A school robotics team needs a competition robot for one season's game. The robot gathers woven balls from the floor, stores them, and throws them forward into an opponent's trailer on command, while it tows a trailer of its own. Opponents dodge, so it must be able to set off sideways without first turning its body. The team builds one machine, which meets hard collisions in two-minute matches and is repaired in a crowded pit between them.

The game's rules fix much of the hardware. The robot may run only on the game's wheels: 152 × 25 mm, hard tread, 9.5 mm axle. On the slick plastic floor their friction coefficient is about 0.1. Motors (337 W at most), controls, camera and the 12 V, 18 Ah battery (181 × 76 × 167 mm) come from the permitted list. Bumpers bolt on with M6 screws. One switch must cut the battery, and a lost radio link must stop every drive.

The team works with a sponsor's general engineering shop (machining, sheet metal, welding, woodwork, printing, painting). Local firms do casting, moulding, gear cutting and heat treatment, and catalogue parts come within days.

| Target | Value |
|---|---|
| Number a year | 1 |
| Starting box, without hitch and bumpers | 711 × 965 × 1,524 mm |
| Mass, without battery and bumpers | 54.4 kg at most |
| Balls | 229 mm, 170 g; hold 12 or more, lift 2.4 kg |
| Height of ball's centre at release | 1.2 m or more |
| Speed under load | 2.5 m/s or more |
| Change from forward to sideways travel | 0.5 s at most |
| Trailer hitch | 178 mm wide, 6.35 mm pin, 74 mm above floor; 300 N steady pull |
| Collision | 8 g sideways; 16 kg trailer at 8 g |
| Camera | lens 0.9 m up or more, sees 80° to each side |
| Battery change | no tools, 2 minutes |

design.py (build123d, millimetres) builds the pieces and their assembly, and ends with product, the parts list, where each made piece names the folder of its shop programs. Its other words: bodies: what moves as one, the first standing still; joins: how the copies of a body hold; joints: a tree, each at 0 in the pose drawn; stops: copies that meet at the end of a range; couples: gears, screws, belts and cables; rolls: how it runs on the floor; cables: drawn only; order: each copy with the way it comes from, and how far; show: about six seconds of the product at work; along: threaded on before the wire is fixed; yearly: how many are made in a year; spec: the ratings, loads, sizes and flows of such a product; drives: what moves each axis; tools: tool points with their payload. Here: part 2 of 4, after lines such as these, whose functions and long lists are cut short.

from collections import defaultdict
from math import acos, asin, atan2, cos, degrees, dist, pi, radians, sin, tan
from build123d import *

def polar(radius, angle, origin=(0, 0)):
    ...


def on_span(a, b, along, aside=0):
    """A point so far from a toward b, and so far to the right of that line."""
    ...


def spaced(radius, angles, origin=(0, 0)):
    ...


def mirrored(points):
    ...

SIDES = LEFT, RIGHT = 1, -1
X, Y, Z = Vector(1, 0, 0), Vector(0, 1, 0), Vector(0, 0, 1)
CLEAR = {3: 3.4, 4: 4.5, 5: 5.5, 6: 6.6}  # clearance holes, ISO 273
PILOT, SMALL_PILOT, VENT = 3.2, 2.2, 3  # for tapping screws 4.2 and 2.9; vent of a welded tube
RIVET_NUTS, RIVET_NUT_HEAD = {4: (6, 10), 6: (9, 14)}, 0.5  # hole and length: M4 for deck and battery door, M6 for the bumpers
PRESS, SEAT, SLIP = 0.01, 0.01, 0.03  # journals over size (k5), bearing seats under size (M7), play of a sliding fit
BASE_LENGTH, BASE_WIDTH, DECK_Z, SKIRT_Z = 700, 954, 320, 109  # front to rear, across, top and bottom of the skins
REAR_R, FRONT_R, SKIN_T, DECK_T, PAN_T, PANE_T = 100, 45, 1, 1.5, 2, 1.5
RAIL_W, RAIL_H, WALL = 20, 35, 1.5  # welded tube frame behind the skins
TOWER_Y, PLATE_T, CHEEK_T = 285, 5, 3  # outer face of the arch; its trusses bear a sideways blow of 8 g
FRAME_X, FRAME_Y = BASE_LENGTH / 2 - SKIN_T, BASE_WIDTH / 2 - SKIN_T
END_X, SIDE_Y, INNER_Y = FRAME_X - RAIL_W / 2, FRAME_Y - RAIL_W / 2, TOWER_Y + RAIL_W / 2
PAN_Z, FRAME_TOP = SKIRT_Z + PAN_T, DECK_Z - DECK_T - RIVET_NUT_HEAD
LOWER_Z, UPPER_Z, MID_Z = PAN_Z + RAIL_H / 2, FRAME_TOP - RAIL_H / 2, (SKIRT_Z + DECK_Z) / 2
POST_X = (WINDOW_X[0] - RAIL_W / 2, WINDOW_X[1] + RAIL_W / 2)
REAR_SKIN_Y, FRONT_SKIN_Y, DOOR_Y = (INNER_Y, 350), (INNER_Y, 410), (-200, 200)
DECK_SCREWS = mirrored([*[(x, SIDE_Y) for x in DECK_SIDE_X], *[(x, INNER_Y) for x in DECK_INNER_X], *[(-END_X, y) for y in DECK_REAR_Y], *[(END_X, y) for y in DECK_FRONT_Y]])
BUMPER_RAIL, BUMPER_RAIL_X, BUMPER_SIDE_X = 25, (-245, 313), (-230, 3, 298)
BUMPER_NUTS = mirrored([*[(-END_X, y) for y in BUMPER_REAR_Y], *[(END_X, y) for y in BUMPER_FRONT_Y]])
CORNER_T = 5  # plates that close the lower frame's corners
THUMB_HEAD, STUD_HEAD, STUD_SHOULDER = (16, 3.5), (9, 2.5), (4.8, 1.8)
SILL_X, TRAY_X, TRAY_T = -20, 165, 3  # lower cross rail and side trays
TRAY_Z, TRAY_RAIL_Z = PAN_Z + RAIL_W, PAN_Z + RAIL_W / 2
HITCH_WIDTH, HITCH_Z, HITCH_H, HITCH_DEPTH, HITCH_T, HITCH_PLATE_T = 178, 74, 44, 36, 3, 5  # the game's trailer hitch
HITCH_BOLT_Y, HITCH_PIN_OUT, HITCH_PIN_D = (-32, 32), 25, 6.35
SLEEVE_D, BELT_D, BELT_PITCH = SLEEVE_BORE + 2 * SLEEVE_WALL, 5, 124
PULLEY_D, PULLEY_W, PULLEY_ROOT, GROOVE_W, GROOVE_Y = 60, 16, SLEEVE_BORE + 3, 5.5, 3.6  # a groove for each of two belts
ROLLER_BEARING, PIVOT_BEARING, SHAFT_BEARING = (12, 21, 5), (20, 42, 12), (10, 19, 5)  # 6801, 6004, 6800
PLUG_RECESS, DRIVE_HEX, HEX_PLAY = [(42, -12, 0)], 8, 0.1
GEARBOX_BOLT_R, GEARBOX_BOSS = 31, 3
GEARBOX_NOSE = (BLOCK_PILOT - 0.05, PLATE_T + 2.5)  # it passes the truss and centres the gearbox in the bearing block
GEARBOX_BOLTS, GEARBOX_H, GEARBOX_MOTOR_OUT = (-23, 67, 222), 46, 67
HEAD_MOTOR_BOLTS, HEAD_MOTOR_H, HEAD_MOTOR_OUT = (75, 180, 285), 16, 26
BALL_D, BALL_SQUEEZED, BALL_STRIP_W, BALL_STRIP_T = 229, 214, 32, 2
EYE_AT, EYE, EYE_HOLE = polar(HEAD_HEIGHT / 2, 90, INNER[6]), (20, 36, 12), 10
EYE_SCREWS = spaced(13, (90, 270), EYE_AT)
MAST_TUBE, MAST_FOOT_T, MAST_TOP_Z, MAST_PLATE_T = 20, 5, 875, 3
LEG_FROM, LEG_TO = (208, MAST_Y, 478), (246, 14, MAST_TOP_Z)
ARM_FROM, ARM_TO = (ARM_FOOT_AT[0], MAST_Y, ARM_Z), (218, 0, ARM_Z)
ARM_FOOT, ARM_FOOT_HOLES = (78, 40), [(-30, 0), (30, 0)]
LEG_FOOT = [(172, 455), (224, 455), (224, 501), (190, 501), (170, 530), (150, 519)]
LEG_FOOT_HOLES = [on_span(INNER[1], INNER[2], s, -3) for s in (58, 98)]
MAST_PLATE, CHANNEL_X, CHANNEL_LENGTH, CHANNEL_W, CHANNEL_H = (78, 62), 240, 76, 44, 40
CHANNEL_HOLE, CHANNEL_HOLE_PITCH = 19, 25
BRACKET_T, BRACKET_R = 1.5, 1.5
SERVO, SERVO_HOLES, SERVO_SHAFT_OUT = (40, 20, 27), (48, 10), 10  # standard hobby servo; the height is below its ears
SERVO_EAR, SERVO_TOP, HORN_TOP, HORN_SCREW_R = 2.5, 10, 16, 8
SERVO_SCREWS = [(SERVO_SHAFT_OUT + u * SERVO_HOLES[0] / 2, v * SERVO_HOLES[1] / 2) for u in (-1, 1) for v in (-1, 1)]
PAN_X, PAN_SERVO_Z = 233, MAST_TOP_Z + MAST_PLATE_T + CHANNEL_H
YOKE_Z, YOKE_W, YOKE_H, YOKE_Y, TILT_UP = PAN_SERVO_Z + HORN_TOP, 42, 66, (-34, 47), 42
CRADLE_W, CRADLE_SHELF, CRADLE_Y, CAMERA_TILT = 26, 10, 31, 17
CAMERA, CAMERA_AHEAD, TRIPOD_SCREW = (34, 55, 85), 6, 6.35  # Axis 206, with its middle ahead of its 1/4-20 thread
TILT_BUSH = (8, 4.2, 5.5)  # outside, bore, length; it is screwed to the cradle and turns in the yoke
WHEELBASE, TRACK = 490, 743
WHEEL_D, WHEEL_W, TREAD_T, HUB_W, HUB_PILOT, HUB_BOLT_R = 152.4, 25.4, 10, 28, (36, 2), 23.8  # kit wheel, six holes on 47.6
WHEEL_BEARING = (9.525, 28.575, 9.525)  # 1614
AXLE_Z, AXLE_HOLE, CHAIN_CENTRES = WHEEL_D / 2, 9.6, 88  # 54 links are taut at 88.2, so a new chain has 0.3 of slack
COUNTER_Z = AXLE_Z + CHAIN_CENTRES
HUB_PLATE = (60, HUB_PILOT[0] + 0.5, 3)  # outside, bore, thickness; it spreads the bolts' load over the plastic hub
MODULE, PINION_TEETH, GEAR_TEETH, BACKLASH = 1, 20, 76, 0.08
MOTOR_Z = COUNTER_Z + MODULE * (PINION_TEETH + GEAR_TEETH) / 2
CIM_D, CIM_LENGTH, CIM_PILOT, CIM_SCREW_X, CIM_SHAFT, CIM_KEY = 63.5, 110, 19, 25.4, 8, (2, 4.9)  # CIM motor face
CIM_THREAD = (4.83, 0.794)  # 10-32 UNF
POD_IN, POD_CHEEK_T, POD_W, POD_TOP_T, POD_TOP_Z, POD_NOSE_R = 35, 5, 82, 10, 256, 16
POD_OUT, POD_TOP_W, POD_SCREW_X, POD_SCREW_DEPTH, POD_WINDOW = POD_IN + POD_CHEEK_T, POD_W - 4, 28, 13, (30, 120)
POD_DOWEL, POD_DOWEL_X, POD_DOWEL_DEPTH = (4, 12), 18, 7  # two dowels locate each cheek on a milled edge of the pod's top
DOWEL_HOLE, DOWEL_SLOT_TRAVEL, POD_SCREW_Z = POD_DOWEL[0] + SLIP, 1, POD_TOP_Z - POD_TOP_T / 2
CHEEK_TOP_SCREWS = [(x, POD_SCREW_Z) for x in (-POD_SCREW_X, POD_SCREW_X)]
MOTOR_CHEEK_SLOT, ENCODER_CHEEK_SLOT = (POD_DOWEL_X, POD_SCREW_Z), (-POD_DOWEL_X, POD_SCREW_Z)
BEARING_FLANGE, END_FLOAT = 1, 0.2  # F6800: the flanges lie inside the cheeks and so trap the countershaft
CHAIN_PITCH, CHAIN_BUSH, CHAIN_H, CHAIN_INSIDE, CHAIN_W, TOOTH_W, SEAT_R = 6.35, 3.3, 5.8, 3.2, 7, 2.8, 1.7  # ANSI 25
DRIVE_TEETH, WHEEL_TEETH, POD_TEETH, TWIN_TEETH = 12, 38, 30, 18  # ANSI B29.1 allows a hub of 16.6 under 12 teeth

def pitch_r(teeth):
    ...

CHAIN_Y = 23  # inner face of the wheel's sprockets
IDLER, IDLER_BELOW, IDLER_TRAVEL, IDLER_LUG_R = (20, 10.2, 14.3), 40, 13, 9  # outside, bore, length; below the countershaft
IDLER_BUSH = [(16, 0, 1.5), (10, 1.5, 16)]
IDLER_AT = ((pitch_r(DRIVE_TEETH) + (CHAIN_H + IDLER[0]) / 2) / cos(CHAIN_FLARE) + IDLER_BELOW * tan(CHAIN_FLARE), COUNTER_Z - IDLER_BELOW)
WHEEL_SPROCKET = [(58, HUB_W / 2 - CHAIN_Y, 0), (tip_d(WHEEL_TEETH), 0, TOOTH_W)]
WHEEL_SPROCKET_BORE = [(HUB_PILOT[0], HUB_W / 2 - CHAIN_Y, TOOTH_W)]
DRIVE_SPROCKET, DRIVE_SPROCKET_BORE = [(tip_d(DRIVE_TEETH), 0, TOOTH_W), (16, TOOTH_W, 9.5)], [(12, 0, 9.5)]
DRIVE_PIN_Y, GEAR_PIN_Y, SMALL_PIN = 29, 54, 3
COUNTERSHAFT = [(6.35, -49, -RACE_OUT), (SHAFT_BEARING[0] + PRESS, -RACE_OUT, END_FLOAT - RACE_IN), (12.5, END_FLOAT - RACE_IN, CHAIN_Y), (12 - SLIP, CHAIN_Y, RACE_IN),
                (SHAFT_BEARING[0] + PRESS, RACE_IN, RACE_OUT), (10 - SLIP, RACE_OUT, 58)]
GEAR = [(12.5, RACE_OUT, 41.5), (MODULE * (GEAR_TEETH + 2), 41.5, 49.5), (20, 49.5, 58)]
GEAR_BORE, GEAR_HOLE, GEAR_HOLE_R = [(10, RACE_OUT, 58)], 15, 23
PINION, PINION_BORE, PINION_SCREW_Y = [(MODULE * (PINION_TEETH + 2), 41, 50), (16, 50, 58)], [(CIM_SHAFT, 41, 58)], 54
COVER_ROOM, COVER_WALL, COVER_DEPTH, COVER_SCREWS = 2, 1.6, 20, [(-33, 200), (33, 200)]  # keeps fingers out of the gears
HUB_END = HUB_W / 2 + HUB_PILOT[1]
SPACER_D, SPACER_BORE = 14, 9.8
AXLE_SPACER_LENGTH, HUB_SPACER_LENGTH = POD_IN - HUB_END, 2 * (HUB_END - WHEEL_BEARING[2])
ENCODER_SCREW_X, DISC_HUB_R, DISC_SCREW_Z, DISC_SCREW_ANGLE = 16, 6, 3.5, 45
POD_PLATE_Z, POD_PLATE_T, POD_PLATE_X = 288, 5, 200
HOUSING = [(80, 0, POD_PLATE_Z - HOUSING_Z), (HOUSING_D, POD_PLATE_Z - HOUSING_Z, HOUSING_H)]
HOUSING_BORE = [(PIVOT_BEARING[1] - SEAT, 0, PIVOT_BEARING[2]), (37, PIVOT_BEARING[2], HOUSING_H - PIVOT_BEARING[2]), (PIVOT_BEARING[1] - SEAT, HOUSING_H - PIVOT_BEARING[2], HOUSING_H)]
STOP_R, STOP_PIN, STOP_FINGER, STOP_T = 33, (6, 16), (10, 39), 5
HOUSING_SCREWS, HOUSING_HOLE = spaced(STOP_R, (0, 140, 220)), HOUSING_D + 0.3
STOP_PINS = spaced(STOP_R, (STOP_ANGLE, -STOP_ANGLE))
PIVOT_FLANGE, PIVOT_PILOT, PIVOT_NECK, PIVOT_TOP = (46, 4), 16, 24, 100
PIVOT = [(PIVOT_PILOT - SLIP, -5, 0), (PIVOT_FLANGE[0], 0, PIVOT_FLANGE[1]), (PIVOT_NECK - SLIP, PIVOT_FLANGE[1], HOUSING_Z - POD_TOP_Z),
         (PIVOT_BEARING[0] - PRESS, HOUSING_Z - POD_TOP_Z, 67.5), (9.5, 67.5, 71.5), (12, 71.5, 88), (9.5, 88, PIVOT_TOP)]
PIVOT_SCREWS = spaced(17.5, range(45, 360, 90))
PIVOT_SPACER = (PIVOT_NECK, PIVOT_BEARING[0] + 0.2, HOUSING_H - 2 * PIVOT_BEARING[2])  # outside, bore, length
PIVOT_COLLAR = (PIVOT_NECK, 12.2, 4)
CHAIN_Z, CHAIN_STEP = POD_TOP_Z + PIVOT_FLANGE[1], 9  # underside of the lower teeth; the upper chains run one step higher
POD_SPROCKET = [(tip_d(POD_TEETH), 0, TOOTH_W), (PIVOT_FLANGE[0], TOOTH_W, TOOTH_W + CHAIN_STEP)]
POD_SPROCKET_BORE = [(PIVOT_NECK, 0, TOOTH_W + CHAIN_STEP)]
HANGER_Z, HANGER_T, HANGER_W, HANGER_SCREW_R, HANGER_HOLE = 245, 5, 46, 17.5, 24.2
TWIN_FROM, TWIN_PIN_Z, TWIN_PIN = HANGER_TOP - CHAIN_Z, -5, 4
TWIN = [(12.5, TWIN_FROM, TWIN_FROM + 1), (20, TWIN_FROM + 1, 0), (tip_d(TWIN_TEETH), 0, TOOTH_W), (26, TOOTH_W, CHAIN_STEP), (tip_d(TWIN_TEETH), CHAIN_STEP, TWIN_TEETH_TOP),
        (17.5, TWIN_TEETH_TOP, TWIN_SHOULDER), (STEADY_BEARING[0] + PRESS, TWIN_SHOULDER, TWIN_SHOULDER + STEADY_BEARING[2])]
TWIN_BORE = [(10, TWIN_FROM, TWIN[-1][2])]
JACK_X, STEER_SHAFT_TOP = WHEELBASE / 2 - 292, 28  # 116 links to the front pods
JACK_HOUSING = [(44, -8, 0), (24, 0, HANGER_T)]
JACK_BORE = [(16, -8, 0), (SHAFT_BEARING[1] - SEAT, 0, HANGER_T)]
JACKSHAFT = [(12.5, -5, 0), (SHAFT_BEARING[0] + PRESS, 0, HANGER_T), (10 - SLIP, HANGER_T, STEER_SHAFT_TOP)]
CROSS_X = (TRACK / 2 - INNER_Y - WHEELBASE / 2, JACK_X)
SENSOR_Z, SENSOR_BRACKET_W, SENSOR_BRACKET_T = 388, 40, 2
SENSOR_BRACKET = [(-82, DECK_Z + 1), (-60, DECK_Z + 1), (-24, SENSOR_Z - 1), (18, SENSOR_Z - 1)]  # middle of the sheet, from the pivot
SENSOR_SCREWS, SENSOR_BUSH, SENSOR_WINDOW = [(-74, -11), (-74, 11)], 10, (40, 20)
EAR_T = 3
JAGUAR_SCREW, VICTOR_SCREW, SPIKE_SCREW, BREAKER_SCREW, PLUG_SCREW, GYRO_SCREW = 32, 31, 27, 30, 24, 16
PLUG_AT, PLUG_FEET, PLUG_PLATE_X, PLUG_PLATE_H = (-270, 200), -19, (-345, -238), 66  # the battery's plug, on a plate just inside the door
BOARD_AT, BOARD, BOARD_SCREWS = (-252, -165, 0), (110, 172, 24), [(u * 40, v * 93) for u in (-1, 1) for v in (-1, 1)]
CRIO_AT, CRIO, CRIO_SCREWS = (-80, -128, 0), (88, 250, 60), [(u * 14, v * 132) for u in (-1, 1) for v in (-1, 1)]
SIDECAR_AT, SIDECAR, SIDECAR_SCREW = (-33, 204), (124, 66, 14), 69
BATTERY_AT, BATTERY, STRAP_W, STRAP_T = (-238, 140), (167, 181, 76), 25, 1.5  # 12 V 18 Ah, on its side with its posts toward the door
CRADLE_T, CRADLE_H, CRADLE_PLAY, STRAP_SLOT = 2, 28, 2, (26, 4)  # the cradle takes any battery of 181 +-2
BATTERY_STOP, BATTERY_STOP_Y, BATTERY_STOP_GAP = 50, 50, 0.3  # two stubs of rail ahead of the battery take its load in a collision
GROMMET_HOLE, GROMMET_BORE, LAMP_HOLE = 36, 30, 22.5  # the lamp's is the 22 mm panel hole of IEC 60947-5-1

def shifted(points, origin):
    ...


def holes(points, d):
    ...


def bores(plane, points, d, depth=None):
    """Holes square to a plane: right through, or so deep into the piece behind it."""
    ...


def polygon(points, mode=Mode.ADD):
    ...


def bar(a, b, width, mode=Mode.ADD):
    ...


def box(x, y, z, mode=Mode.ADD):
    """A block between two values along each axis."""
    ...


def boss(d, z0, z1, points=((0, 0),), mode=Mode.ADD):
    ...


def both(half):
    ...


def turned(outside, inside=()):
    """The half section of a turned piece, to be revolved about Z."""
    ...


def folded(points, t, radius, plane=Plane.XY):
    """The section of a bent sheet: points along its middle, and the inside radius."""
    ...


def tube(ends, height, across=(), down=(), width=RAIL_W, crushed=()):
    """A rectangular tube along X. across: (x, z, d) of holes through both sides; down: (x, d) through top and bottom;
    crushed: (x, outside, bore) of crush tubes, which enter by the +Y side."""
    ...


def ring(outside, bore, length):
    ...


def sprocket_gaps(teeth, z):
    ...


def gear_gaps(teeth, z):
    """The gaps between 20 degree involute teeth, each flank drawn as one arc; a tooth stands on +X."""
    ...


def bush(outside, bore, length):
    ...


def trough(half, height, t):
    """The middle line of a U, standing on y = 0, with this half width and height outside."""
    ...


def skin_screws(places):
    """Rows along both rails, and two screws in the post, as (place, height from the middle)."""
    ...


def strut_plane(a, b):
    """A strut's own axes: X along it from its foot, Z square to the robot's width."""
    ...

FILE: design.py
def strut_cuts(a, b, top):
    """Length of a strut, and the normals of its foot and its top in its own axes."""
    plane = strut_plane(a, b)
    normals = [Vector(*(n.dot(axis) for axis in (plane.x_dir, plane.y_dir, plane.z_dir))) for n in (Y, top)]
    return dist(a, b), [n if n.X > 0 else -n for n in normals]


def on_side(point, side):
    return point[0], side * point[1], point[2]


def strut(a, b, top):
    length, (foot, head) = strut_cuts(a, b, top)
    with BuildPart() as piece:
        add(tube((-2 * MAST_TUBE, length + 2 * MAST_TUBE), MAST_TUBE, down=[(length / 2, VENT)], width=MAST_TUBE))
        split(bisect_by=Plane((0, 0, 0), z_dir=foot), keep=Keep.TOP)
        split(bisect_by=Plane((length, 0, 0), z_dir=head), keep=Keep.BOTTOM)
    return piece.part


def make_left_mast_leg():
    return strut(LEG_FROM, LEG_TO, Z)


def make_right_mast_leg():
    return strut(on_side(LEG_FROM, RIGHT), on_side(LEG_TO, RIGHT), Z)


def make_mast_arm():
    return strut(ARM_FROM, ARM_TO, Y)


def make_leg_foot():
    with BuildPart() as piece:
        with BuildSketch() as face:
            polygon(LEG_FOOT)
            fillet(face.vertices(), 3)
            holes(LEG_FOOT_HOLES, 5)
        extrude(amount=MAST_FOOT_T)
    return piece.part


def make_arm_foot():
    with BuildPart() as piece:
        with BuildSketch():
            RectangleRounded(*ARM_FOOT, 3)
            holes(ARM_FOOT_HOLES, 5)
        extrude(amount=MAST_FOOT_T)
    return piece.part


def make_mast_plate():
    with BuildPart() as piece:
        with BuildSketch():
            RectangleRounded(*MAST_PLATE, 3)
        extrude(amount=MAST_PLATE_T)
    return piece.part


def servo_seat(plane):
    """The opening and four pilot holes for a servo whose shaft stands on the plane's origin."""
    with BuildSketch(plane, mode=Mode.PRIVATE) as opening:
        with Locations((SERVO_SHAFT_OUT, 0)):
            Rectangle(SERVO[0] + 1, SERVO[1] + 1)
        with Locations(*SERVO_SCREWS):
            Circle(SMALL_PILOT / 2)
    extrude(opening.sketch, amount=2 * BRACKET_T, both=True, mode=Mode.SUBTRACT)


SERVO_CHANNEL = trough(CHANNEL_W / 2, CHANNEL_H, BRACKET_T)
YOKE = [(YOKE_Y[0] - BRACKET_T / 2, TILT_UP + 10), (YOKE_Y[0] - BRACKET_T / 2, BRACKET_T / 2), (YOKE_Y[1] + BRACKET_T / 2, BRACKET_T / 2), (YOKE_Y[1] + BRACKET_T / 2, YOKE_H)]
CAMERA_CRADLE = trough(CRADLE_Y, CRADLE_SHELF + CRADLE_W / 2, BRACKET_T)
YOKE_SLOT = (26, 7)


def make_servo_channel():
    with BuildPart() as piece:
        extrude(folded(SERVO_CHANNEL, BRACKET_T, BRACKET_R), amount=CHANNEL_LENGTH / 2, both=True)
        bores(Plane.YZ, [(CHANNEL_H / 2, k * CHANNEL_HOLE_PITCH) for k in (-1, 0, 1)], CHANNEL_HOLE)
        servo_seat(Plane((0, 0, PAN_X - CHANNEL_X), x_dir=Z, z_dir=Y))
    return piece.part


def make_yoke():
    with BuildPart() as piece:
        extrude(folded(YOKE, BRACKET_T, BRACKET_R), amount=YOKE_W / 2, both=True)
        bores(Plane.XZ, spaced(HORN_SCREW_R, (0, 180)), CLEAR[3])
        servo_seat(Plane((YOKE_Y[1], TILT_UP, 0), x_dir=-Y, z_dir=X))
        with BuildSketch(Plane.YZ.offset(YOKE_Y[0])):
            with Locations((TILT_UP, 0)):
                Circle((TILT_BUSH[0] + 0.4) / 2)
            with Locations((TILT_UP / 2, 0)), GridLocations(0, YOKE_W / 3.5, 1, 3):
                SlotOverall(*YOKE_SLOT)
        extrude(amount=-2 * BRACKET_T, mode=Mode.SUBTRACT)
    return piece.part


def make_camera_cradle():
    with BuildPart() as piece:
        extrude(folded(CAMERA_CRADLE, BRACKET_T, BRACKET_R), amount=CRADLE_W / 2, both=True)
        bores(Plane.XZ, [(0, 0)], CLEAR[6])
        bores(Plane.YZ.offset(CRADLE_Y), spaced(HORN_SCREW_R, (90, 270), (CRADLE_SHELF, 0)), CLEAR[3], 2 * BRACKET_T)
        bores(Plane.YZ.offset(BRACKET_T - CRADLE_Y), [(CRADLE_SHELF, 0)], 5.4, BRACKET_T)
    return piece.part


def make_tilt_bush():
    return bush(*TILT_BUSH)


# ---------------------------------------------------------------- pods and steering

def pod_cheek(motor_holes, tapped_m3, slot, idler=False):
    with BuildPart() as piece:
        with BuildSketch() as face:
            polygon([(-POD_W / 2, POD_TOP_Z), (-POD_W / 2, COUNTER_Z), (-POD_NOSE_R, AXLE_Z), (POD_NOSE_R, AXLE_Z), (POD_W / 2, COUNTER_Z), (POD_W / 2, POD_TOP_Z)])
            fillet(face.vertices().group_by(Axis.Y)[-1], 2)
            with Locations((0, AXLE_Z)):
                Circle(POD_NOSE_R)
            if idler:
                with Locations((IDLER_AT[0] - IDLER_TRAVEL / 2, IDLER_AT[1])):
                    SlotCenterToCenter(IDLER_TRAVEL, 2 * IDLER_LUG_R)
                    SlotCenterToCenter(IDLER_TRAVEL, CLEAR[5], mode=Mode.SUBTRACT)
            holes([(0, AXLE_Z)], AXLE_HOLE)
            holes([(0, POD_WINDOW[1])], POD_WINDOW[0])
            holes([(0, COUNTER_Z)], SHAFT_BEARING[1] - SEAT)
            holes(CHEEK_TOP_SCREWS, CLEAR[4])
            holes([(-slot[0], slot[1])], DOWEL_HOLE)
            with Locations(slot):
                SlotCenterToCenter(DOWEL_SLOT_TRAVEL, DOWEL_HOLE, mode=Mode.SUBTRACT)
            for x, d in motor_holes:
                holes([(x, MOTOR_Z)], d)
            holes(tapped_m3, 3)
        extrude(amount=POD_CHEEK_T)
    return piece.part


def make_motor_cheek():
    return pod_cheek([(0, CIM_PILOT + 0.1), (-CIM_SCREW_X, CLEAR[5]), (CIM_SCREW_X, CLEAR[5])], COVER_SCREWS, MOTOR_CHEEK_SLOT, idler=True)


def make_encoder_cheek():
    return pod_cheek([(0, CIM_D + 1.5)], [(x, COUNTER_Z) for x in both(ENCODER_SCREW_X)], ENCODER_CHEEK_SLOT)


def make_pod_top():
    with BuildPart() as piece:
        with BuildSketch():
            Rectangle(POD_TOP_W, 2 * POD_IN)
            holes([(0, 0)], PIVOT_PILOT)
            holes(PIVOT_SCREWS, 5)
        extrude(amount=POD_TOP_T)
        for way in (-1, 1):
            edge = Plane((0, way * POD_IN, POD_TOP_T / 2), x_dir=X, z_dir=way * Y)
            bores(edge, spaced(POD_SCREW_X, (0, 180)), 4, POD_SCREW_DEPTH)
            bores(edge, spaced(POD_DOWEL_X, (0, 180)), POD_DOWEL[0] - PRESS, POD_DOWEL_DEPTH + 1)
    return piece.part


def make_chain_idler():
    return ring(*IDLER)


def make_idler_bush():
    with BuildPart() as piece:
        revolve(turned(IDLER_BUSH), Axis.Z)
        bores(Plane.XY, [(0, 0)], CLEAR[5])
    return piece.part


def make_countershaft():
    with BuildPart() as piece:
        revolve(turned(COUNTERSHAFT), Axis.Z)
        bores(Plane.YZ, [(0, DRIVE_PIN_Y), (0, GEAR_PIN_Y)], SMALL_PIN)
    return piece.part


def make_pinion():
    with BuildPart() as piece:
        revolve(turned(PINION, PINION_BORE), Axis.Z)
        extrude(gear_gaps(PINION_TEETH, PINION[0][1]), amount=PINION[0][2] - PINION[0][1], dir=Z, mode=Mode.SUBTRACT)
        box((0, CIM_KEY[1]), both(CIM_KEY[0] / 2), PINION_BORE[0][1:], Mode.SUBTRACT)
        bores(Plane.YZ, [(0, PINION_SCREW_Y)], 4, PINION[1][0])
    return piece.part


def make_gear():
    with BuildPart() as piece:
        revolve(turned(GEAR, GEAR_BORE), Axis.Z)
        extrude(gear_gaps(GEAR_TEETH, GEAR[1][1]), amount=GEAR[1][2] - GEAR[1][1], dir=Z, mode=Mode.SUBTRACT)
        bores(Plane.XY, spaced(GEAR_HOLE_R, range(30, 360, 60)), GEAR_HOLE)
        bores(Plane.YZ, [(0, GEAR_PIN_Y)], SMALL_PIN)
    return piece.part


def round_the_gears(grow):
    """The outline round gear and pinion, so far outside their tips."""
    low, high, large, small = (0, COUNTER_Z), (0, MOTOR_Z), GEAR[1][0] / 2 + grow, PINION[0][0] / 2 + grow
    angle = degrees(asin((large - small) / (MOTOR_Z - COUNTER_Z)))
    (a, d), (b, c) = (spaced(r, (angle, 180 - angle), centre) for r, centre in ((large, low), (small, high)))
    with BuildSketch(mode=Mode.PRIVATE) as outline:
        with BuildLine():
            Line(a, b)
            ThreePointArc(b, polar(small, 90, high), c)
            Line(c, d)
            ThreePointArc(d, polar(large, -90, low), a)
        make_face()
    return outline.sketch


def make_gear_cover():
    with BuildPart() as piece:
        with BuildSketch():
            for ear in COVER_SCREWS:
                bar((0, COUNTER_Z), ear, 9)
            with Locations(*COVER_SCREWS):
                Circle(4.5)
            holes(COVER_SCREWS, CLEAR[3])
        extrude(amount=EAR_T)
        extrude(round_the_gears(COVER_ROOM + COVER_WALL), amount=COVER_DEPTH + COVER_WALL, dir=Z)
        extrude(round_the_gears(COVER_ROOM), amount=COVER_DEPTH, dir=Z, mode=Mode.SUBTRACT)
        bores(Plane.XY, [(0, MOTOR_Z)], CIM_SHAFT + 3)
    return piece.part


def sprocket(outside, inside, teeth, rows=(0,)):
    with BuildPart() as piece:
        revolve(turned(outside, inside), Axis.Z)
        for z in rows:
            extrude(sprocket_gaps(teeth, z), amount=TOOTH_W, dir=Z, mode=Mode.SUBTRACT)
    return piece.part


def make_drive_sprocket():
    with BuildPart() as piece:
        add(sprocket(DRIVE_SPROCKET, DRIVE_SPROCKET_BORE, DRIVE_TEETH))
        bores(Plane.YZ, [(0, DRIVE_PIN_Y - CHAIN_Y)], SMALL_PIN)
    return piece.part


HUB_BOLTS, HUB_HOLE = spaced(HUB_BOLT_R, range(0, 360, 60)), 5.1


def make_wheel_sprocket():
    with BuildPart() as piece:
        add(sprocket(WHEEL_SPROCKET, WHEEL_SPROCKET_BORE, WHEEL_TEETH))
        bores(Plane.XY, HUB_BOLTS, HUB_HOLE)
    return piece.part


def make_hub_plate():
    with BuildPart() as piece:
        with BuildSketch():
            Circle(HUB_PLATE[0] / 2)
            holes([(0, 0)], HUB_PLATE[1])
            holes(HUB_BOLTS, CLEAR[5])
        extrude(amount=HUB_PLATE[2])
    return piece.part


def make_pod_sprocket():
    """Hub up, it takes a lower chain; turned over, an upper one."""
    with BuildPart() as piece:
        add(sprocket(POD_SPROCKET, POD_SPROCKET_BORE, POD_TEETH))
        bores(Plane.XY, PIVOT_SCREWS, CLEAR[5])
    return piece.part


def make_twin_sprocket():
    with BuildPart() as piece:
        add(sprocket(TWIN, TWIN_BORE, TWIN_TEETH, (0, CHAIN_STEP)))
        bores(Plane.YZ, [(0, TWIN_PIN_Z)], TWIN_PIN)
    return piece.part


def make_axle_spacer():
    return ring(SPACER_D, SPACER_BORE, AXLE_SPACER_LENGTH)


def make_hub_spacer():
    return ring(SPACER_D, SPACER_BORE, HUB_SPACER_LENGTH)


def make_pivot():
    with BuildPart() as piece:
        revolve(turned(PIVOT), Axis.Z)
        bores(Plane.XY, PIVOT_SCREWS, CLEAR[5])
    return piece.part


def make_pivot_housing():
    with BuildPart() as piece:
        revolve(turned(HOUSING, HOUSING_BORE), Axis.Z)
        bores(Plane.XY, HOUSING_SCREWS, 5)
        bores(Plane.XY, STOP_PINS, STOP_PIN[0])
    return piece.part


def make_pivot_spacer():
    return ring(*PIVOT_SPACER)


def make_pivot_collar():
    return ring(*PIVOT_COLLAR)


def make_stop_arm():
    with BuildPart() as piece:
        with BuildSketch() as face:
            Circle(PIVOT_FLANGE[0] / 2)
            bar((0, 0), (STOP_FINGER[1], 0), STOP_FINGER[0])
            fillet(face.vertices().filter_by(lambda v: v.X > 0), 1.5)
            holes([(0, 0)], PIVOT_NECK + 0.3)
            holes(PIVOT_SCREWS, CLEAR[5])
        extrude(amount=STOP_T)
    return piece.part


def make_jackshaft():
    with BuildPart() as piece:
        revolve(turned(JACKSHAFT), Axis.Z)
        bores(Plane.YZ, [(0, CHAIN_Z + TWIN_PIN_Z - HANGER_Z)], TWIN_PIN)
    return piece.part


def make_jackshaft_housing():
    with BuildPart() as piece:
        revolve(turned(JACK_HOUSING, JACK_BORE), Axis.Z)
        bores(Plane.XY, spaced(HANGER_SCREW_R, (0, 180)), 4)
    return piece.part


def make_sensor_bracket():
    knee, shoulder = SENSOR_BRACKET[1:3]
    with BuildPart() as piece:
        extrude(folded(SENSOR_BRACKET, SENSOR_BRACKET_T, SENSOR_BRACKET_T), amount=SENSOR_BRACKET_W / 2, both=True)
        bores(Plane.XZ, SENSOR_SCREWS, CLEAR[4])
        bores(Plane.XZ, [(0, 0)], SENSOR_BUSH + 0.3)
        slope = (Vector(shoulder) - Vector(knee)).normalized()
        with BuildSketch(Plane(on_span(knee, shoulder, dist(knee, shoulder) / 2), x_dir=slope, z_dir=slope.cross(Z))):
            RectangleRounded(*SENSOR_WINDOW, 4)
        extrude(amount=SENSOR_BRACKET_T, both=True, mode=Mode.SUBTRACT)
    return piece.part


# ---------------------------------------------------------------- standard parts

def screw(d, length, head, height, crown, key):
    """The head bears on z = 0; crown is the radius of its upper edge, key the size of its socket."""
    with BuildPart() as piece:
        boss(head, 0, height)
        fillet(piece.edges().sort_by(Axis.Z)[-1], crown)
        boss(d, -length, 0)
        with BuildSketch(Plane.XY.offset(height)):
            RegularPolygon(key / 2, 6, major_radius=False)
        extrude(amount=-height / 2, mode=Mode.SUBTRACT)
    return piece.part


def button_screw(d, length):
    return screw(d, length, 1.9 * d, 0.55 * d, 0.45 * d, 0.6 * d)


def cap_screw(d, length):
    return screw(d, length, 1.5 * d + 1, d, 0.1 * d, 0.8 * d)


def tapping_screw(d, length):
    return screw(d, length, 1.9 * d, 0.83 * d, 0.4 * d, 0.5 * d)


def set_screw(d, length):
    with BuildPart() as piece:
        revolve(turned([(d, -length, 0)]), Axis.Z)
    return piece.part


def nut(d, flats, height, collar=0):
    with BuildPart() as piece:
        with BuildSketch():
            RegularPolygon(flats / 2, 6, major_radius=False)
        extrude(amount=height)
        if collar:
            boss(0.9 * flats, height, height + collar)
        bores(Plane.XY, [(0, 0)], d)
    return piece.part


def spring_pin(d, length):
    """A slotted pin, as it presses in a drilled hole of its nominal size."""
    with BuildPart() as piece:
        with BuildSketch():
            Circle(d / 2 + 0.04)
            Circle(0.3 * d, mode=Mode.SUBTRACT)
            bar((0, 0), (d, 0), 0.1 * d, Mode.SUBTRACT)
        extrude(amount=length)
    return piece.part


def washer(bore, outside, thickness):
    with BuildPart() as piece:
        boss(outside, 0, thickness)
        bores(Plane.XY, [(0, 0)], bore)
    return piece.part


def make_hitch_pin():
    """A ring-pull detent pin: two sprung balls stand out under the hitch, and give way to a pull of the hand."""
    head, ball, ring_r, wire = (12, 9), 3, 14, 2
    with BuildPart() as piece:
        revolve(turned([(HITCH_PIN_D, -HITCH_H - 7, 0), (head[0], 0, head[1])]), Axis.Z)
        with Locations(*[(0, y, -HITCH_H - ball / 2) for y in both((HITCH_PIN_D - ball) / 2 + 0.5)]):
            Sphere(ball / 2)
        with Locations((0, 0, head[1] / 2 + ring_r)):
            Torus(ring_r, wire / 2, rotation=(0, 90, 0))
    return piece.part


def make_thumb_screw():
    with BuildPart() as piece:
        revolve(turned([(4, -10, 0), (THUMB_HEAD[0], 0, THUMB_HEAD[1])]), Axis.Z)
    return piece.part


def make_door_stud():
    with BuildPart() as piece:
        add(screw(STUD_SHOULDER[0], STUD_SHOULDER[1], *STUD_HEAD, 0.5, 2.5))
        boss(4, -STUD_SHOULDER[1] - 8, -STUD_SHOULDER[1])
    return piece.part


def dowel(d, length):
    with BuildPart() as piece:
        revolve(turned([(d, 0, length)]), Axis.Z)
    return piece.part


def bearing_ring(size, outer, flanged=False):
    bore, outside, width = size
    race = bore + 0.32 * (outside - bore)
    with BuildPart() as piece:
        boss(outside if outer else race, 0, width)
        if flanged:
            boss(outside + 2 * BEARING_FLANGE, 0, BEARING_FLANGE)
        boss(race + 0.4 if outer else bore, 0, width, mode=Mode.SUBTRACT)
    return piece.part

def rivet_nut(d):
    # the collar that it throws up behind the wall is left off
    hole, length = RIVET_NUTS[d]
    with BuildPart() as piece:
        boss(hole + 1.5, 0, RIVET_NUT_HEAD)
        boss(hole + 0.04, -length, 0)
        bores(Plane.XY, [(0, 0)], d)
    return piece.part


def rivet(grip):
    radius, height, dome = 2.6, 1.8, 2.8
    with BuildPart() as piece:
        boss(3, -grip, 0)
        with BuildSketch(Plane.XZ):
            for z, way in ((0, 1), (-grip, -1)):
                with BuildLine():
                    Polyline((0, z + way * height), (0, z), (radius, z))
                    RadiusArc((radius, z), (0, z + way * height), -way * dome)
                make_face()
        revolve(axis=Axis.Z)
    return piece.part


AXLE_LENGTH = 95.3


def make_axle_bolt():
    with BuildPart() as piece:
        with BuildSketch():
            RegularPolygon(14.3 / 2, 6, major_radius=False)
        extrude(amount=6)
        boss(WHEEL_BEARING[0], -AXLE_LENGTH, 0)
    return piece.part


def belt(centres):
    radius = (PULLEY_ROOT + BELT_D) / 2
    with BuildPart() as piece:
        with BuildSketch(mode=Mode.PRIVATE) as loop:
            with Locations((centres / 2, 0)):
                SlotCenterToCenter(centres, 2 * radius)
        with BuildSketch(Plane((0, radius, 0), x_dir=Z, z_dir=X)):
            Circle(BELT_D / 2)
        sweep(path=loop.wire())
    return piece.part


def chain(small, large, centres, turnbuckles=False, turn=0):
    """A roller chain from a sprocket on the origin to one on +X. Turnbuckles, one in each strand, set both its tension and the angle of its pod."""
    # the side plates are two plain strips with the bushes between them
    r1, r2 = pitch_r(small), pitch_r(large)
    wrap = degrees(acos((r1 - r2) / centres))

    def loop(grow):
        a, b, c, d = (polar(r + grow, way * wrap, (x, 0)) for r, x, way in ((r1, 0, 1), (r1, 0, -1), (r2, centres, -1), (r2, centres, 1)))
        with BuildSketch(mode=Mode.PRIVATE) as inside:
            with BuildLine():
                ThreePointArc(a, (-r1 - grow, 0), b)
                Line(b, c)
                ThreePointArc(c, (centres + r2 + grow, 0), d)
                Line(d, a)
            make_face()
        return inside.sketch

    a, b = polar(r1, wrap), polar(r2, wrap, (centres, 0))
    free = [on_span(a, b, k * CHAIN_PITCH) for k in range(3, int(dist(a, b) / CHAIN_PITCH) - 2)]
    seated = spaced(r1, [seat for k in range(small) if wrap < (seat := (turn + k * 360 / small) % 360) < 360 - wrap])
    seated += spaced(r2, [seat for k in range(large) if not wrap <= (seat := (turn + k * 360 / large) % 360) <= 360 - wrap], (centres, 0))
    with BuildPart() as piece:
        with BuildSketch(Plane.XY.offset(CHAIN_INSIDE / 2), Plane.XY.offset(-CHAIN_W / 2)):
            add(loop(CHAIN_H / 2))
            add(loop(-CHAIN_H / 2), mode=Mode.SUBTRACT)
        extrude(amount=(CHAIN_W - CHAIN_INSIDE) / 2)
        boss(CHAIN_BUSH, *both(CHAIN_INSIDE / 2), mirrored(free) + seated)
        if turnbuckles:
            with BuildSketch():
                ends = mirrored([on_span(a, b, 0.4 * centres + along) for along in (0, 44)])
                bar(*ends[:2], 9)
                bar(*ends[2:], 9)
            extrude(amount=CHAIN_W / 2 + 0.5, both=True)
    return piece.part


def ball_strips(radius, poles):
    """Three hoops of the woven ball, as the rollers squeeze it."""
    with BuildPart() as piece:
        with BuildSketch(*[Plane((0, 0, 0), z_dir=pole) for pole in poles]):
            Circle(BALL_D)
        extrude(amount=BALL_STRIP_W / 2, both=True)
        Sphere(radius, rotation=(20, 50, 10), mode=Mode.INTERSECT)
        Sphere(radius - BALL_STRIP_T, rotation=(20, 50, 10), mode=Mode.SUBTRACT)
    return piece.part


# ---------------------------------------------------------------- bought wheels, motors and sensors

def make_wheel():
    rim = WHEEL_D / 2 - TREAD_T
    with BuildPart() as piece:
        with BuildSketch():
            Circle(rim)
            Circle(rim - 5, mode=Mode.SUBTRACT)
            for end in spaced(rim - 2, range(0, 360, 60)):
                bar((0, 0), end, 8)
        extrude(amount=WHEEL_W / 2, both=True)
        boss(2 * HUB_BOLT_R + 12, *both(HUB_W / 2))
        boss(HUB_PILOT[0] - 0.1, *both(HUB_END))
        bores(Plane.XY, [(0, 0)], 24)
        for way in (-1, 1):
            boss(WHEEL_BEARING[1] - 0.06, way * HUB_END, way * (HUB_END - WHEEL_BEARING[2]), mode=Mode.SUBTRACT)
        bores(Plane.XY, HUB_BOLTS, HUB_HOLE)
    return piece.part


def make_tread():
    with BuildPart() as piece:
        Cylinder(WHEEL_D / 2, WHEEL_W)
        fillet(piece.edges().filter_by(GeomType.CIRCLE), 3)
        bores(Plane.XY, [(0, 0)], WHEEL_D - 2 * TREAD_T)
    return piece.part


def make_drive_motor():
    with BuildPart() as piece:
        boss(CIM_D, -CIM_LENGTH, 0)
        chamfer(piece.edges().sort_by(Axis.Z)[0], 3)
        for z in (-14, 14 - CIM_LENGTH):
            boss(CIM_D, z - 0.5, z + 0.5, mode=Mode.SUBTRACT)
            boss(CIM_D - 1, z - 0.5, z + 0.5)
        boss(CIM_PILOT, 0, 2.5)
        boss(CIM_SHAFT + 0.2, -20, 2.5, mode=Mode.SUBTRACT)
        bores(Plane.XY, spaced(CIM_SCREW_X, (0, 180)), CIM_THREAD[0], 10)
    return piece.part


def make_drive_motor_shaft():
    with BuildPart() as piece:
        boss(CIM_SHAFT - 2 * PRESS, -19.8, 35.6)
        box((0, CIM_KEY[1] - 0.1), both(CIM_KEY[0] / 2 - PRESS), (PINION[0][1] - POD_IN, PINION[0][2] - POD_IN))
    return piece.part


def make_encoder():
    with BuildPart() as piece:
        with BuildSketch():
            SlotCenterToCenter(2 * ENCODER_SCREW_X, 9)
            holes(spaced(ENCODER_SCREW_X, (0, 180)), CLEAR[3])
        extrude(amount=EAR_T)
        boss(23, 0, 11)
        box(both(5), (0, -15), (3, 10))
        boss(20, 0, 9.5, mode=Mode.SUBTRACT)
        bores(Plane((0, 0, DISC_SCREW_Z), z_dir=(*polar(-1, -DISC_SCREW_ANGLE), 0)), [(0, 0)], CLEAR[3], 2 * DISC_HUB_R)  # for the hub's key
    return piece.part


def make_encoder_disc():
    with BuildPart() as piece:
        boss(2 * DISC_HUB_R, 1, 9)
        boss(19.6, 6, 7)
        bores(Plane.XY, [(0, 0)], COUNTERSHAFT[0][0] + SLIP)
        bores(Plane.YZ.offset(DISC_HUB_R), [(0, DISC_SCREW_Z)], 3, DISC_HUB_R)
    return piece.part


STEER_MOTOR_LENGTH = 98


def make_steering_motor():
    with BuildPart() as piece:
        boss(44, -42, 0)
        boss(39, -STEER_MOTOR_LENGTH, -42)
        chamfer(piece.edges().sort_by(Axis.Z)[0], 2)
        boss(24, 0, HANGER_T - 0.5)
        boss(10.2, -15, HANGER_T, mode=Mode.SUBTRACT)
        bores(Plane.XY, spaced(HANGER_SCREW_R, (0, 180)), 4, 10)
    return piece.part


def make_steering_motor_shaft():
    with BuildPart() as piece:
        boss(10 - SLIP, -14.8, STEER_SHAFT_TOP)
        bores(Plane.YZ, [(0, CHAIN_Z + TWIN_PIN_Z - HANGER_Z)], TWIN_PIN)
    return piece.part


GEARBOX_LOBES = [((0, 0), 38), (polar(43, 12), 56), (polar(58, 122), 49)]


def gearbox_nose(depth):
    boss(GEARBOX_NOSE[0], -GEARBOX_NOSE[1], GEARBOX_BOSS)
    boss(12.2, -GEARBOX_NOSE[1], depth, mode=Mode.SUBTRACT)


def make_conveyor_gearbox():
    bolts = spaced(GEARBOX_BOLT_R, GEARBOX_BOLTS)
    rim_screws = spaced(GEARBOX_LOBES[1][1] - 2, (-65, -15, 45), GEARBOX_LOBES[1][0]) + spaced(GEARBOX_LOBES[2][1] + 1, (5, 90, 148, 250), GEARBOX_LOBES[2][0])
    with BuildPart() as piece:
        for centre, radius in GEARBOX_LOBES:
            boss(2 * radius, GEARBOX_BOSS, GEARBOX_H - 8, [centre])
            boss(2 * radius - 14, GEARBOX_BOSS, GEARBOX_H, [centre])
        boss(11, 12, GEARBOX_H - 12, rim_screws)
        boss(6, 12, GEARBOX_H - 10, rim_screws)
        boss(12, 0, GEARBOX_H, bolts)
        boss(30, GEARBOX_H, GEARBOX_H + 6)
        boss(11, GEARBOX_H, GEARBOX_H + 9, [(0, 0), polar(38, 35)])
        with BuildSketch(Plane.XY.offset(GEARBOX_H)):
            for end in spaced(44, (-55, -20, 15, 50), GEARBOX_LOBES[1][0]):
                bar(polar(38, 35), end, 2.5)
        extrude(amount=2.5)
        gearbox_nose(20)
        bores(Plane.XY, bolts, CLEAR[4])
    return piece.part


def make_gearbox_cap():
    with BuildPart() as piece:
        boss(68, GEARBOX_H, GEARBOX_H + 4, [GEARBOX_LOBES[2][0]])
        boss(52, GEARBOX_H + 2.5, GEARBOX_H + 4, [GEARBOX_LOBES[2][0]], Mode.SUBTRACT)
    return piece.part


CAN_D, CAN_LENGTH = 37, 57


def make_conveyor_motor():
    with BuildPart() as piece:
        boss(CAN_D, 0, CAN_LENGTH)
        fillet(piece.edges().sort_by(Axis.Z)[-1], 2)
        boss(13, CAN_LENGTH, CAN_LENGTH + 4)
        for x in both(12):
            box((x - 0.5, x + 0.5), both(2.4), (CAN_LENGTH, CAN_LENGTH + 6))
    return piece.part


def make_head_motor():
    bolts = spaced(GEARBOX_BOLT_R, HEAD_MOTOR_BOLTS)
    with BuildPart() as piece:
        with BuildSketch(Plane.XY.offset(GEARBOX_BOSS)):
            with Locations((HEAD_MOTOR_OUT / 2, 0)):
                SlotCenterToCenter(HEAD_MOTOR_OUT, 42)
            for bolt in bolts:
                bar((0, 0), bolt, 9)
        extrude(amount=HEAD_MOTOR_H - GEARBOX_BOSS)
        boss(10, 0, HEAD_MOTOR_H, bolts)
        boss(14, HEAD_MOTOR_H, HEAD_MOTOR_H + 4)
        with Locations((HEAD_MOTOR_OUT, 0, HEAD_MOTOR_H)):
            add(make_conveyor_motor())
        gearbox_nose(14)
        bores(Plane.XY, bolts, CLEAR[4])
    return piece.part


def output_shaft(depth):
    """A gearbox's hexagon shaft, which reaches through the truss into a drive plug."""
    with BuildPart() as piece:
        boss(12, -PLATE_T, depth - 0.2)
        with BuildSketch():
            RegularPolygon((DRIVE_HEX - HEX_PLAY) / 2, 6, major_radius=False)
        extrude(amount=-28)
    return piece.part


def make_servo():
    with BuildPart() as piece:
        with BuildSketch(Plane.XY.offset(-SERVO[2])):
            with Locations((SERVO_SHAFT_OUT, 0)):
                RectangleRounded(*SERVO[:2], 1.5)
        extrude(amount=SERVO[2] + SERVO_TOP)
        box((SERVO_SHAFT_OUT - 27, SERVO_SHAFT_OUT + 27), both(9), (0, SERVO_EAR))
        bores(Plane.XY, SERVO_SCREWS, CLEAR[3])
        boss(6.2, 2, SERVO_TOP, mode=Mode.SUBTRACT)
    return piece.part


def make_servo_horn():
    with BuildPart() as piece:
        boss(6, 2.2, HORN_TOP)
        boss(24, SERVO_TOP + 1, HORN_TOP)
        bores(Plane.XY, spaced(HORN_SCREW_R, (90, 270)), 3)
    return piece.part


def make_camera():
    with BuildPart() as piece:
        box((CAMERA_AHEAD - CAMERA[0] / 2, CAMERA_AHEAD + CAMERA[0] / 2), both(CAMERA[1] / 2), (0, CAMERA[2]))
        fillet(piece.edges().group_by(Axis.Z)[-1].filter_by(Axis.X), 16)
        fillet(piece.faces().sort_by(Axis.X)[-1].edges(), 4)
        with BuildSketch(Plane.YZ.offset(CAMERA_AHEAD + CAMERA[0] / 2)):
            with Locations((0, CAMERA[2] - 24)):
                Circle(15)
                Circle(7, mode=Mode.SUBTRACT)
        extrude(amount=7)
        boss(TRIPOD_SCREW, 0, 8, mode=Mode.SUBTRACT)
    return piece.part


def make_ball_sensor():
    with BuildPart() as piece:
        with BuildSketch():
            RectangleRounded(*EYE[:2], 2)
        extrude(amount=EYE[2])
        boss(EYE_HOLE - 1, -2, 0)
        bores(Plane.XY, shifted(EYE_SCREWS, (-EYE_AT[0], -EYE_AT[1])), CLEAR[3])
    return piece.part


def make_angle_sensor():
    with BuildPart() as piece:
        boss(38, 0, 38)
        boss(44, 38, 42)
        boss(SENSOR_BUSH, -9, 0)
        boss(6.2, -9, 10, mode=Mode.SUBTRACT)
    return piece.part


COUPLING_Z, COUPLING_LENGTH = POD_TOP_Z + PIVOT_TOP - 12, 30
COUPLING_SCREWS = [(PIVOT[-1][0] / 2, 6), (3, COUPLING_LENGTH - 6)]  # radius of the shaft, height


def make_angle_sensor_shaft():
    with BuildPart() as piece:
        boss(6, COUPLING_Z + COUPLING_LENGTH - 12 - SENSOR_Z, 9.8)
    return piece.part


def make_coupling():
    with BuildPart() as piece:
        boss(19, 0, COUPLING_LENGTH)
        boss(PIVOT[-1][0] + SLIP, 0, 12, mode=Mode.SUBTRACT)
        bores(Plane.XY, [(0, 0)], 6 + SLIP)
        bores(Plane.YZ.offset(10), [(0, z) for _, z in COUPLING_SCREWS], 4, 10)
    return piece.part


# ---------------------------------------------------------------- bought electrics

def feet(half, width=12, x=0):
    """A strip with a screw hole at each end, along Y."""
    with BuildSketch(mode=Mode.PRIVATE) as strip:
        with Locations((x, 0)):
            SlotCenterToCenter(2 * half, width, rotation=90)
        holes(spaced(half, (90, 270), (x, 0)), CLEAR[4])
    extrude(strip.sketch, amount=EAR_T)


def fan(d, z0, z1):
    boss(d, z0, z1)
    with BuildSketch(Plane.XY.offset(z1), mode=Mode.PRIVATE) as grille:
        Circle(d / 2 - 4)
        Circle(d / 5, mode=Mode.SUBTRACT)
        for angle in (45, 135):
            Rectangle(d, 3, rotation=angle, mode=Mode.SUBTRACT)
    extrude(grille.sketch, amount=-6, mode=Mode.SUBTRACT)


JAGUAR_POSTS, JAGUAR_POST_Z, LUG_T, LUG_REACH = [(u * 39, v * 11) for u in (-1, 1) for v in (1, -1)], 14, 1, 20  # supply plus, minus; motor plus, minus


def make_jaguar():
    with BuildPart() as piece:
        with BuildSketch():
            RectangleRounded(62, 52, 8)
        extrude(amount=28)
        box(both(45), both(20), (0, JAGUAR_POST_Z))
        fan(52, 28, 45)
        feet(JAGUAR_SCREW)
        boss(4, JAGUAR_POST_Z - 8, JAGUAR_POST_Z, JAGUAR_POSTS, Mode.SUBTRACT)
    return piece.part


def make_ring_terminal():
    with BuildPart() as piece:
        with BuildSketch():
            with Locations((4, 0)):
                SlotCenterToCenter(8, 8)
            holes([(0, 0)], 4.3)
        extrude(amount=LUG_T)
        with BuildSketch(Plane.YZ.offset(7)):
            with Locations((0, 3.5)):
                Circle(4)
        extrude(amount=LUG_REACH - 7)
    return piece.part


def make_victor():
    with BuildPart() as piece:
        box(both(35), both(24), (0, 16))
        box(both(21), both(21), (16, 36))
        fan(40, 36, 46)
        feet(VICTOR_SCREW)
    return piece.part


def make_spike():
    with BuildPart() as piece:
        box(both(29), both(20), (0, 14))
        box(both(17), both(18), (14, 24))
        box(both(9), both(2), (24, 31))
        feet(SPIKE_SCREW)
    return piece.part


def make_main_breaker():
    with BuildPart() as piece:
        box(both(22), both(23), (0, 24))
        chamfer(piece.edges().group_by(Axis.Z)[-1], 3)
        boss(9, 24, 30, [(0, 8)])
        box(both(16), (-14, -8), (24, 27))
        feet(BREAKER_SCREW, 16)
    return piece.part


def make_radio():
    with BuildPart() as piece:
        with BuildSketch():
            RectangleRounded(98, 106, 6)
        extrude(amount=28)
        chamfer(piece.edges().group_by(Axis.Z)[-1], 4)
        with Locations((0, 0, 28)), GridLocations(0, 8, 1, 7):
            Box(60, 2, 2, mode=Mode.SUBTRACT)
    return piece.part


def make_gyro():
    with BuildPart() as piece:
        box(both(20), both(10), (0, 8))
        box((-16, -6), both(5), (8, 16))
        box((4, 12), both(4), (8, 11))
        feet(GYRO_SCREW)
    return piece.part


LAMP_BASE_H = 16


def make_lamp_base():
    with BuildPart() as piece:
        boss(42, 0, LAMP_BASE_H)
        boss(22, -24, 0)
    return piece.part


def make_lamp_lens():
    with BuildPart() as piece:
        boss(47, LAMP_BASE_H, LAMP_BASE_H + 36)
        fillet(piece.edges().sort_by(Axis.Z)[-1], 13)
    return piece.part


def make_grommet():
    with BuildPart() as piece:
        boss(GROMMET_HOLE + 4, -DECK_T - 1.2, 2)
        boss(GROMMET_HOLE + 4, -DECK_T, 0, mode=Mode.SUBTRACT)
        boss(GROMMET_HOLE, -DECK_T, 0)
        bores(Plane.XY, [(0, 0)], GROMMET_BORE)
    return piece.part


def make_distribution_board():
    with BuildPart() as piece:
        box(both(BOARD[0] / 2), both(BOARD[1] / 2), (0, BOARD[2]))
        box(both(BOARD[0] / 2 - 6), both(BOARD_SCREWS[-1][1] + 6), (0, EAR_T))
        with Locations((0, -10, BOARD[2])), GridLocations(44, 20, 2, 7):
            Box(28, 8, 36)
        bores(Plane.XY, BOARD_SCREWS, CLEAR[4])
    return piece.part


def make_controller():
    with BuildPart() as piece:
        box(both(CRIO[0] / 2), both(CRIO[1] / 2), (0, CRIO[2]))
        box(both(CRIO[0] / 2), both(CRIO_SCREWS[-1][1] + 6), (0, EAR_T))
        with Locations((0, -34, CRIO[2])), GridLocations(0, 23, 1, 8):
            Box(CRIO[0] - 4, 21, 20)
        bores(Plane.XY, CRIO_SCREWS, CLEAR[4])
    return piece.part


def make_sidecar():
    with BuildPart() as piece:
        box(both(SIDECAR[1] / 2), both(SIDECAR[0] / 2), (0, SIDECAR[2]))
        with Locations((0, 0, SIDECAR[2])), GridLocations(44, 0, 2, 1):
            Box(8, 100, 6)
        feet(SIDECAR_SCREW)
    return piece.part


BATTERY_POST_Y = 70


def make_battery():
    # the insulating sleeves over its posts and lugs are left off
    with BuildPart() as piece:
        box(both(BATTERY[0] / 2), both(BATTERY[1] / 2), (0, BATTERY[2]))
        fillet(piece.edges().filter_by(Axis.X), 4)
        for y in both(BATTERY_POST_Y):
            box((BATTERY[0] / 2 - 12, BATTERY[0] / 2), (y - 14, y + 14), (40, BATTERY[2]), Mode.SUBTRACT)
            box((BATTERY[0] / 2 - 12, BATTERY[0] / 2), (y - 6, y + 6), (52, 64))
    return piece.part


def make_battery_strap():
    low, high = -CRADLE_T - PAN_T, BATTERY[2]
    with BuildPart() as piece:
        with BuildSketch(Plane.XZ):
            with Locations((0, (low + high) / 2)):
                RectangleRounded(BATTERY[0] + 2 * STRAP_T, high - low + 2 * STRAP_T, STRAP_T)
                Rectangle(BATTERY[0], high - low, mode=Mode.SUBTRACT)
        extrude(amount=STRAP_W / 2, both=True)
    return piece.part


def make_battery_plug():
    with BuildPart() as piece:
        box(both(38), both(18), (0, 16))
        box(both(1), both(18), (15, 16), Mode.SUBTRACT)
        feet(PLUG_SCREW, x=PLUG_FEET)
    return piece.part


def make_clinch_nut():
    with BuildPart() as piece:
        boss(7.9, 0, 2)
        boss(5.4, -0.9, 0)
        bores(Plane.XY, [(0, 0)], 4)
    return piece.part


# ---------------------------------------------------------------- where each copy stands, in the order of assembly
# Every screw in a tapped hole, and each set screw, is set with medium threadlocker; only those in rivet nuts are left dry.
# The bolts through plastic (wheels, trays) have nylon-insert nuts, and no threadlocker comes near them.

PLACES, BODIES = defaultdict(list), defaultdict(list, frame=[])
JOINS, JOINTS, COUPLES, DRIVES, TYRES, STOPS = [], [], [], [], [], []


def at(point, axis=Z, x=None):
    axis = Vector(axis)
    return Location(Plane(tuple(point), x_dir=x or (Y if abs(axis.X) > 0.9 else X), z_dir=axis))


def across(node, y, way, angle=0):
    """At a node (x, z) of the arch, with Z across the robot and X at an angle from forward."""
    return at((node[0], y, node[1]), way * Y, Vector(cos(radians(angle)), 0, sin(radians(angle))))


def upright(y):
    """For a plate that is drawn as seen from the right, with its underside at y."""
    return across((0, 0), y, RIGHT)


def stand(place, z):
    return Pos(place[0], place[1], z) * Rot(0, 0, place[2])


def way_of(place, local=Z):
    return (Location((0, 0, 0), place.orientation) * Pos(local)).position


def copy(piece, place, body="frame"):
    PLACES[piece].append(place)
    BODIES[body].append(f"{piece}-{len(PLACES[piece])}")
    return BODIES[body][-1]


def put(names, way=None, travel=40):
    return {"put": [names] if isinstance(names, str) else list(names)} | ({"from": [round(v, 5) for v in way], "travel": travel} if way else {})


def steer(names, *moves):
    """A step with several straight moves, listed from the copy's place outward."""
    return put(names) | {"path": [list(move) for move in moves]}


def aside(name, steps, way, travel):
    """A group is built on the bench, then put in."""
    return [{"group": name, "steps": steps}, put("@" + name, way, travel)]


def join(kind, first, *others):
    JOINS.extend([first, other, kind] for other in others)


def fasten(piece, place, points, body="frame", travel=30):
    """Screws or nuts at points of a plane; they come along its Z."""
    return put([copy(piece, place * Pos(x, y), body) for x, y in points], way_of(place), travel)


def fasten_across(piece, nodes, y, way, travel=30):
    return put([copy(piece, across(node, y, way)) for node in nodes], way * Y, travel)


def bearing(piece, place, inner_body, outer_body):
    return copy(piece + " inner ring", place, inner_body), copy(piece + " outer ring", place, outer_body)


def hinge(name, on, place, **more):
    JOINTS.append({"name": name, "type": "hinge", "on": on, "moves": name, "at": list(place.position), "axis": [round(v, 5) for v in way_of(place)], **more})


def drive(joint, by, rated, peak, rpm):
    DRIVES.append({"joint": joint, "by": by, "rated": rated, "peak": peak, "speed": round(6 * rpm), "brake": False})


def flat(z, side):
    """A plate that is drawn for the left side, turned over for the right."""
    return Pos(0, 0, z) * Rot(90 - 90 * side, 0, 0)


HANGERS = {"front": stand((JACK_X, TRACK / 2, 90), HANGER_Z), "jack": stand((JACK_X, -TRACK / 2, -90), HANGER_Z), "rear": stand((-WHEELBASE / 2, 0, 180), HANGER_Z)}
RAILS, REAR_FACE = {}, at((-FRAME_X, 0, 0), -X, -Y)


def weld_frame():
    """TIG welded on a flat table: lower rails on the pan, posts, upper rails, then the plates. Beads under skins, cheeks and deck are dressed flush."""
    crosswise, upturned, on_end = Rot(0, 0, 90), Rot(180, 0, 0), Rot(0, -90, 0)
    pan = copy("Belly pan", Pos(0, 0, SKIRT_Z))
    low_rear = copy("Lower rear rail", Pos(-END_X, 0, LOWER_Z) * crosswise * upturned)
    sill = copy("Sill", Pos(SILL_X, 0, TRAY_RAIL_Z) * crosswise)
    cradle = copy("Battery cradle", at((*BATTERY_AT, PAN_Z), X, Y))
    high_rear = copy("Upper rear rail", Pos(-END_X, 0, UPPER_Z) * crosswise)
    cross = [copy("Cross rail", Pos(x, 0, UPPER_Z) * crosswise) for x in CROSS_X]
    stop_x = BATTERY_AT[0] + (BATTERY[0] + RAIL_W) / 2 + BATTERY_STOP_GAP
    stops = [copy("Battery stop", Pos(stop_x, BATTERY_AT[1] + y, LOWER_Z) * crosswise) for y in both(BATTERY_STOP_Y)]
    join("weld", pan, low_rear, sill, cradle, *stops)
    lower, upper, over = [put(pan), put([low_rear, sill, cradle, *stops], Z)], [put([high_rear], Z)], {}
    for side in SIDES:
        outward = Rot(0, 0, 90 * side)
        low_side = copy("Side rail", Pos(0, side * SIDE_Y, LOWER_Z) * upturned)
        low_front = copy("Front rail", Pos(END_X, 0, LOWER_Z) * outward * upturned)
        tray_rail = copy("Tray rail", Pos(0, side * INNER_Y, TRAY_RAIL_Z))
        bearers = [copy("Tray bearer", Pos(x, 0, TRAY_RAIL_Z) * outward) for x in both(TRAY_X - RAIL_W / 2)]
        bumper = copy("Bumper rail", Pos(0, side * (BASE_WIDTH - BUMPER_RAIL) / 2, SKIRT_Z - BUMPER_RAIL / 2))
        posts = [copy("Post", Pos(x, side * SIDE_Y, MID_Z) * on_end) for x in POST_X]
        rear_post = copy("Post", Pos(-END_X, side * INNER_Y, MID_Z) * crosswise * on_end)
        front_post = copy("Front post", Pos(END_X, side * INNER_Y, MID_Z) * crosswise * on_end)
        high_side = copy("Side rail", Pos(0, side * SIDE_Y, UPPER_Z))
        high_front = copy("Front rail", Pos(END_X, 0, UPPER_Z) * outward)
        inner = copy("Inner rail", flat(UPPER_Z, side) * Pos(0, INNER_Y))
        plates = [copy(piece, flat(POD_PLATE_Z + POD_PLATE_T * (side == RIGHT), side)) for piece in ("Front pod plate", "Rear pod plate")]
        corners = [copy(piece, flat(PAN_Z + RAIL_H - CORNER_T * (side == LEFT), side)) for piece in ("Front corner plate", "Rear corner plate")]
        join("weld", corners[0], low_side, low_front)
        join("weld", corners[1], low_side, low_rear)
        join("weld", pan, low_side, low_front, tray_rail, bumper)
        join("weld", tray_rail, sill, *bearers)
        join("weld", low_side, *bearers, *posts)
        join("weld", high_side, *posts, *plates)
        join("weld", rear_post, low_rear, high_rear)
        join("weld", front_post, low_front, high_front)
        join("weld", inner, high_rear, high_front, *cross, *plates)
        join("weld", plates[0], high_front)
        join("weld", plates[1], high_rear)
        lower += [put([low_side, low_front, tray_rail], Z), put(bearers, Z), put(corners, Z), put(bumper, -Z), put([*posts, rear_post, front_post], Z)]
        if side == LEFT:
            plug_plate = copy("Plug plate", upright(TOWER_Y))
            join("weld", rear_post, plug_plate)
            lower.append(put(plug_plate, -Y))
        upper += [put([high_side, high_front], Z), put(inner, Z), put(plates, Z)]
        for level, rails in (("lower", dict(rear=low_rear, front=low_front, bumper=bumper)), ("upper", dict(rear=high_rear, front=high_front, side=high_side, inner=inner))):
            RAILS.update({(kind, level, side): rail for kind, rail in rails.items()})
        over["front" if side == LEFT else "jack"] = [(inner, JACK_X, side * INNER_Y), (high_side, JACK_X, side * SIDE_Y)]
    over["rear"] = [(high_rear, -END_X, 0), (cross[0], CROSS_X[0], 0)]
    upper.append(put(cross, Z))
    for name, place in HANGERS.items():
        stubs = [copy("Hanger stub", Pos(x, y) * on_end) for _, x, y in over[name]]
        plate = copy("Hanger plate", place)
        for stub, (rail, _, _) in zip(stubs, over[name]):
            join("weld", stub, rail, plate)
        upper += [put(stubs, -Z), put(plate, -Z)]
    hitch_plate = copy("Hitch plate", REAR_FACE)
    join("weld", hitch_plate, low_rear, pan)  # a seam along its top edge, dressed flush under the door, and a fillet under the pan
    return [*lower, *upper, put(hitch_plate, -X)]


def fit_rivet_nuts():
    """Steel threads in the welded frame for all that comes off in the pit: deck, battery door and bumpers."""
    def set_in(nut, places, rails):
        names = [copy(nut, place) for place in places]
        for name, rail in zip(names, rails):
            join("crimp", name, rail)
        return put(names, way_of(places[0]), 20)

    def rail_at(x, y, level):
        return RAILS["rear" if x == -END_X else "front" if x == END_X else "side" if abs(y) == SIDE_Y else "inner", level, LEFT if y > 0 else RIGHT]

    door = skin_screws(DOOR_Y)
    steps = [set_in("Rivet nut", [Pos(x, y, FRAME_TOP) for x, y in DECK_SCREWS], [rail_at(x, y, "upper") for x, y in DECK_SCREWS]),
             set_in("Rivet nut", [REAR_FACE * Pos(y, MID_Z + z) for y, z in door], [RAILS["rear", "upper" if z > 0 else "lower", LEFT] for _, z in door]),
             set_in("Bumper nut", [at((x, y, PAN_Z), -Z) for x, y in BUMPER_NUTS], [rail_at(x, y, "lower") for x, y in BUMPER_NUTS])]
    for side in SIDES:
        places = [across((x, SKIRT_Z - BUMPER_RAIL / 2), side * BASE_WIDTH / 2, side) for x in BUMPER_SIDE_X]
        steps.append(set_in("Bumper nut", places, [RAILS["bumper", "lower", side]] * len(places)))
    return steps
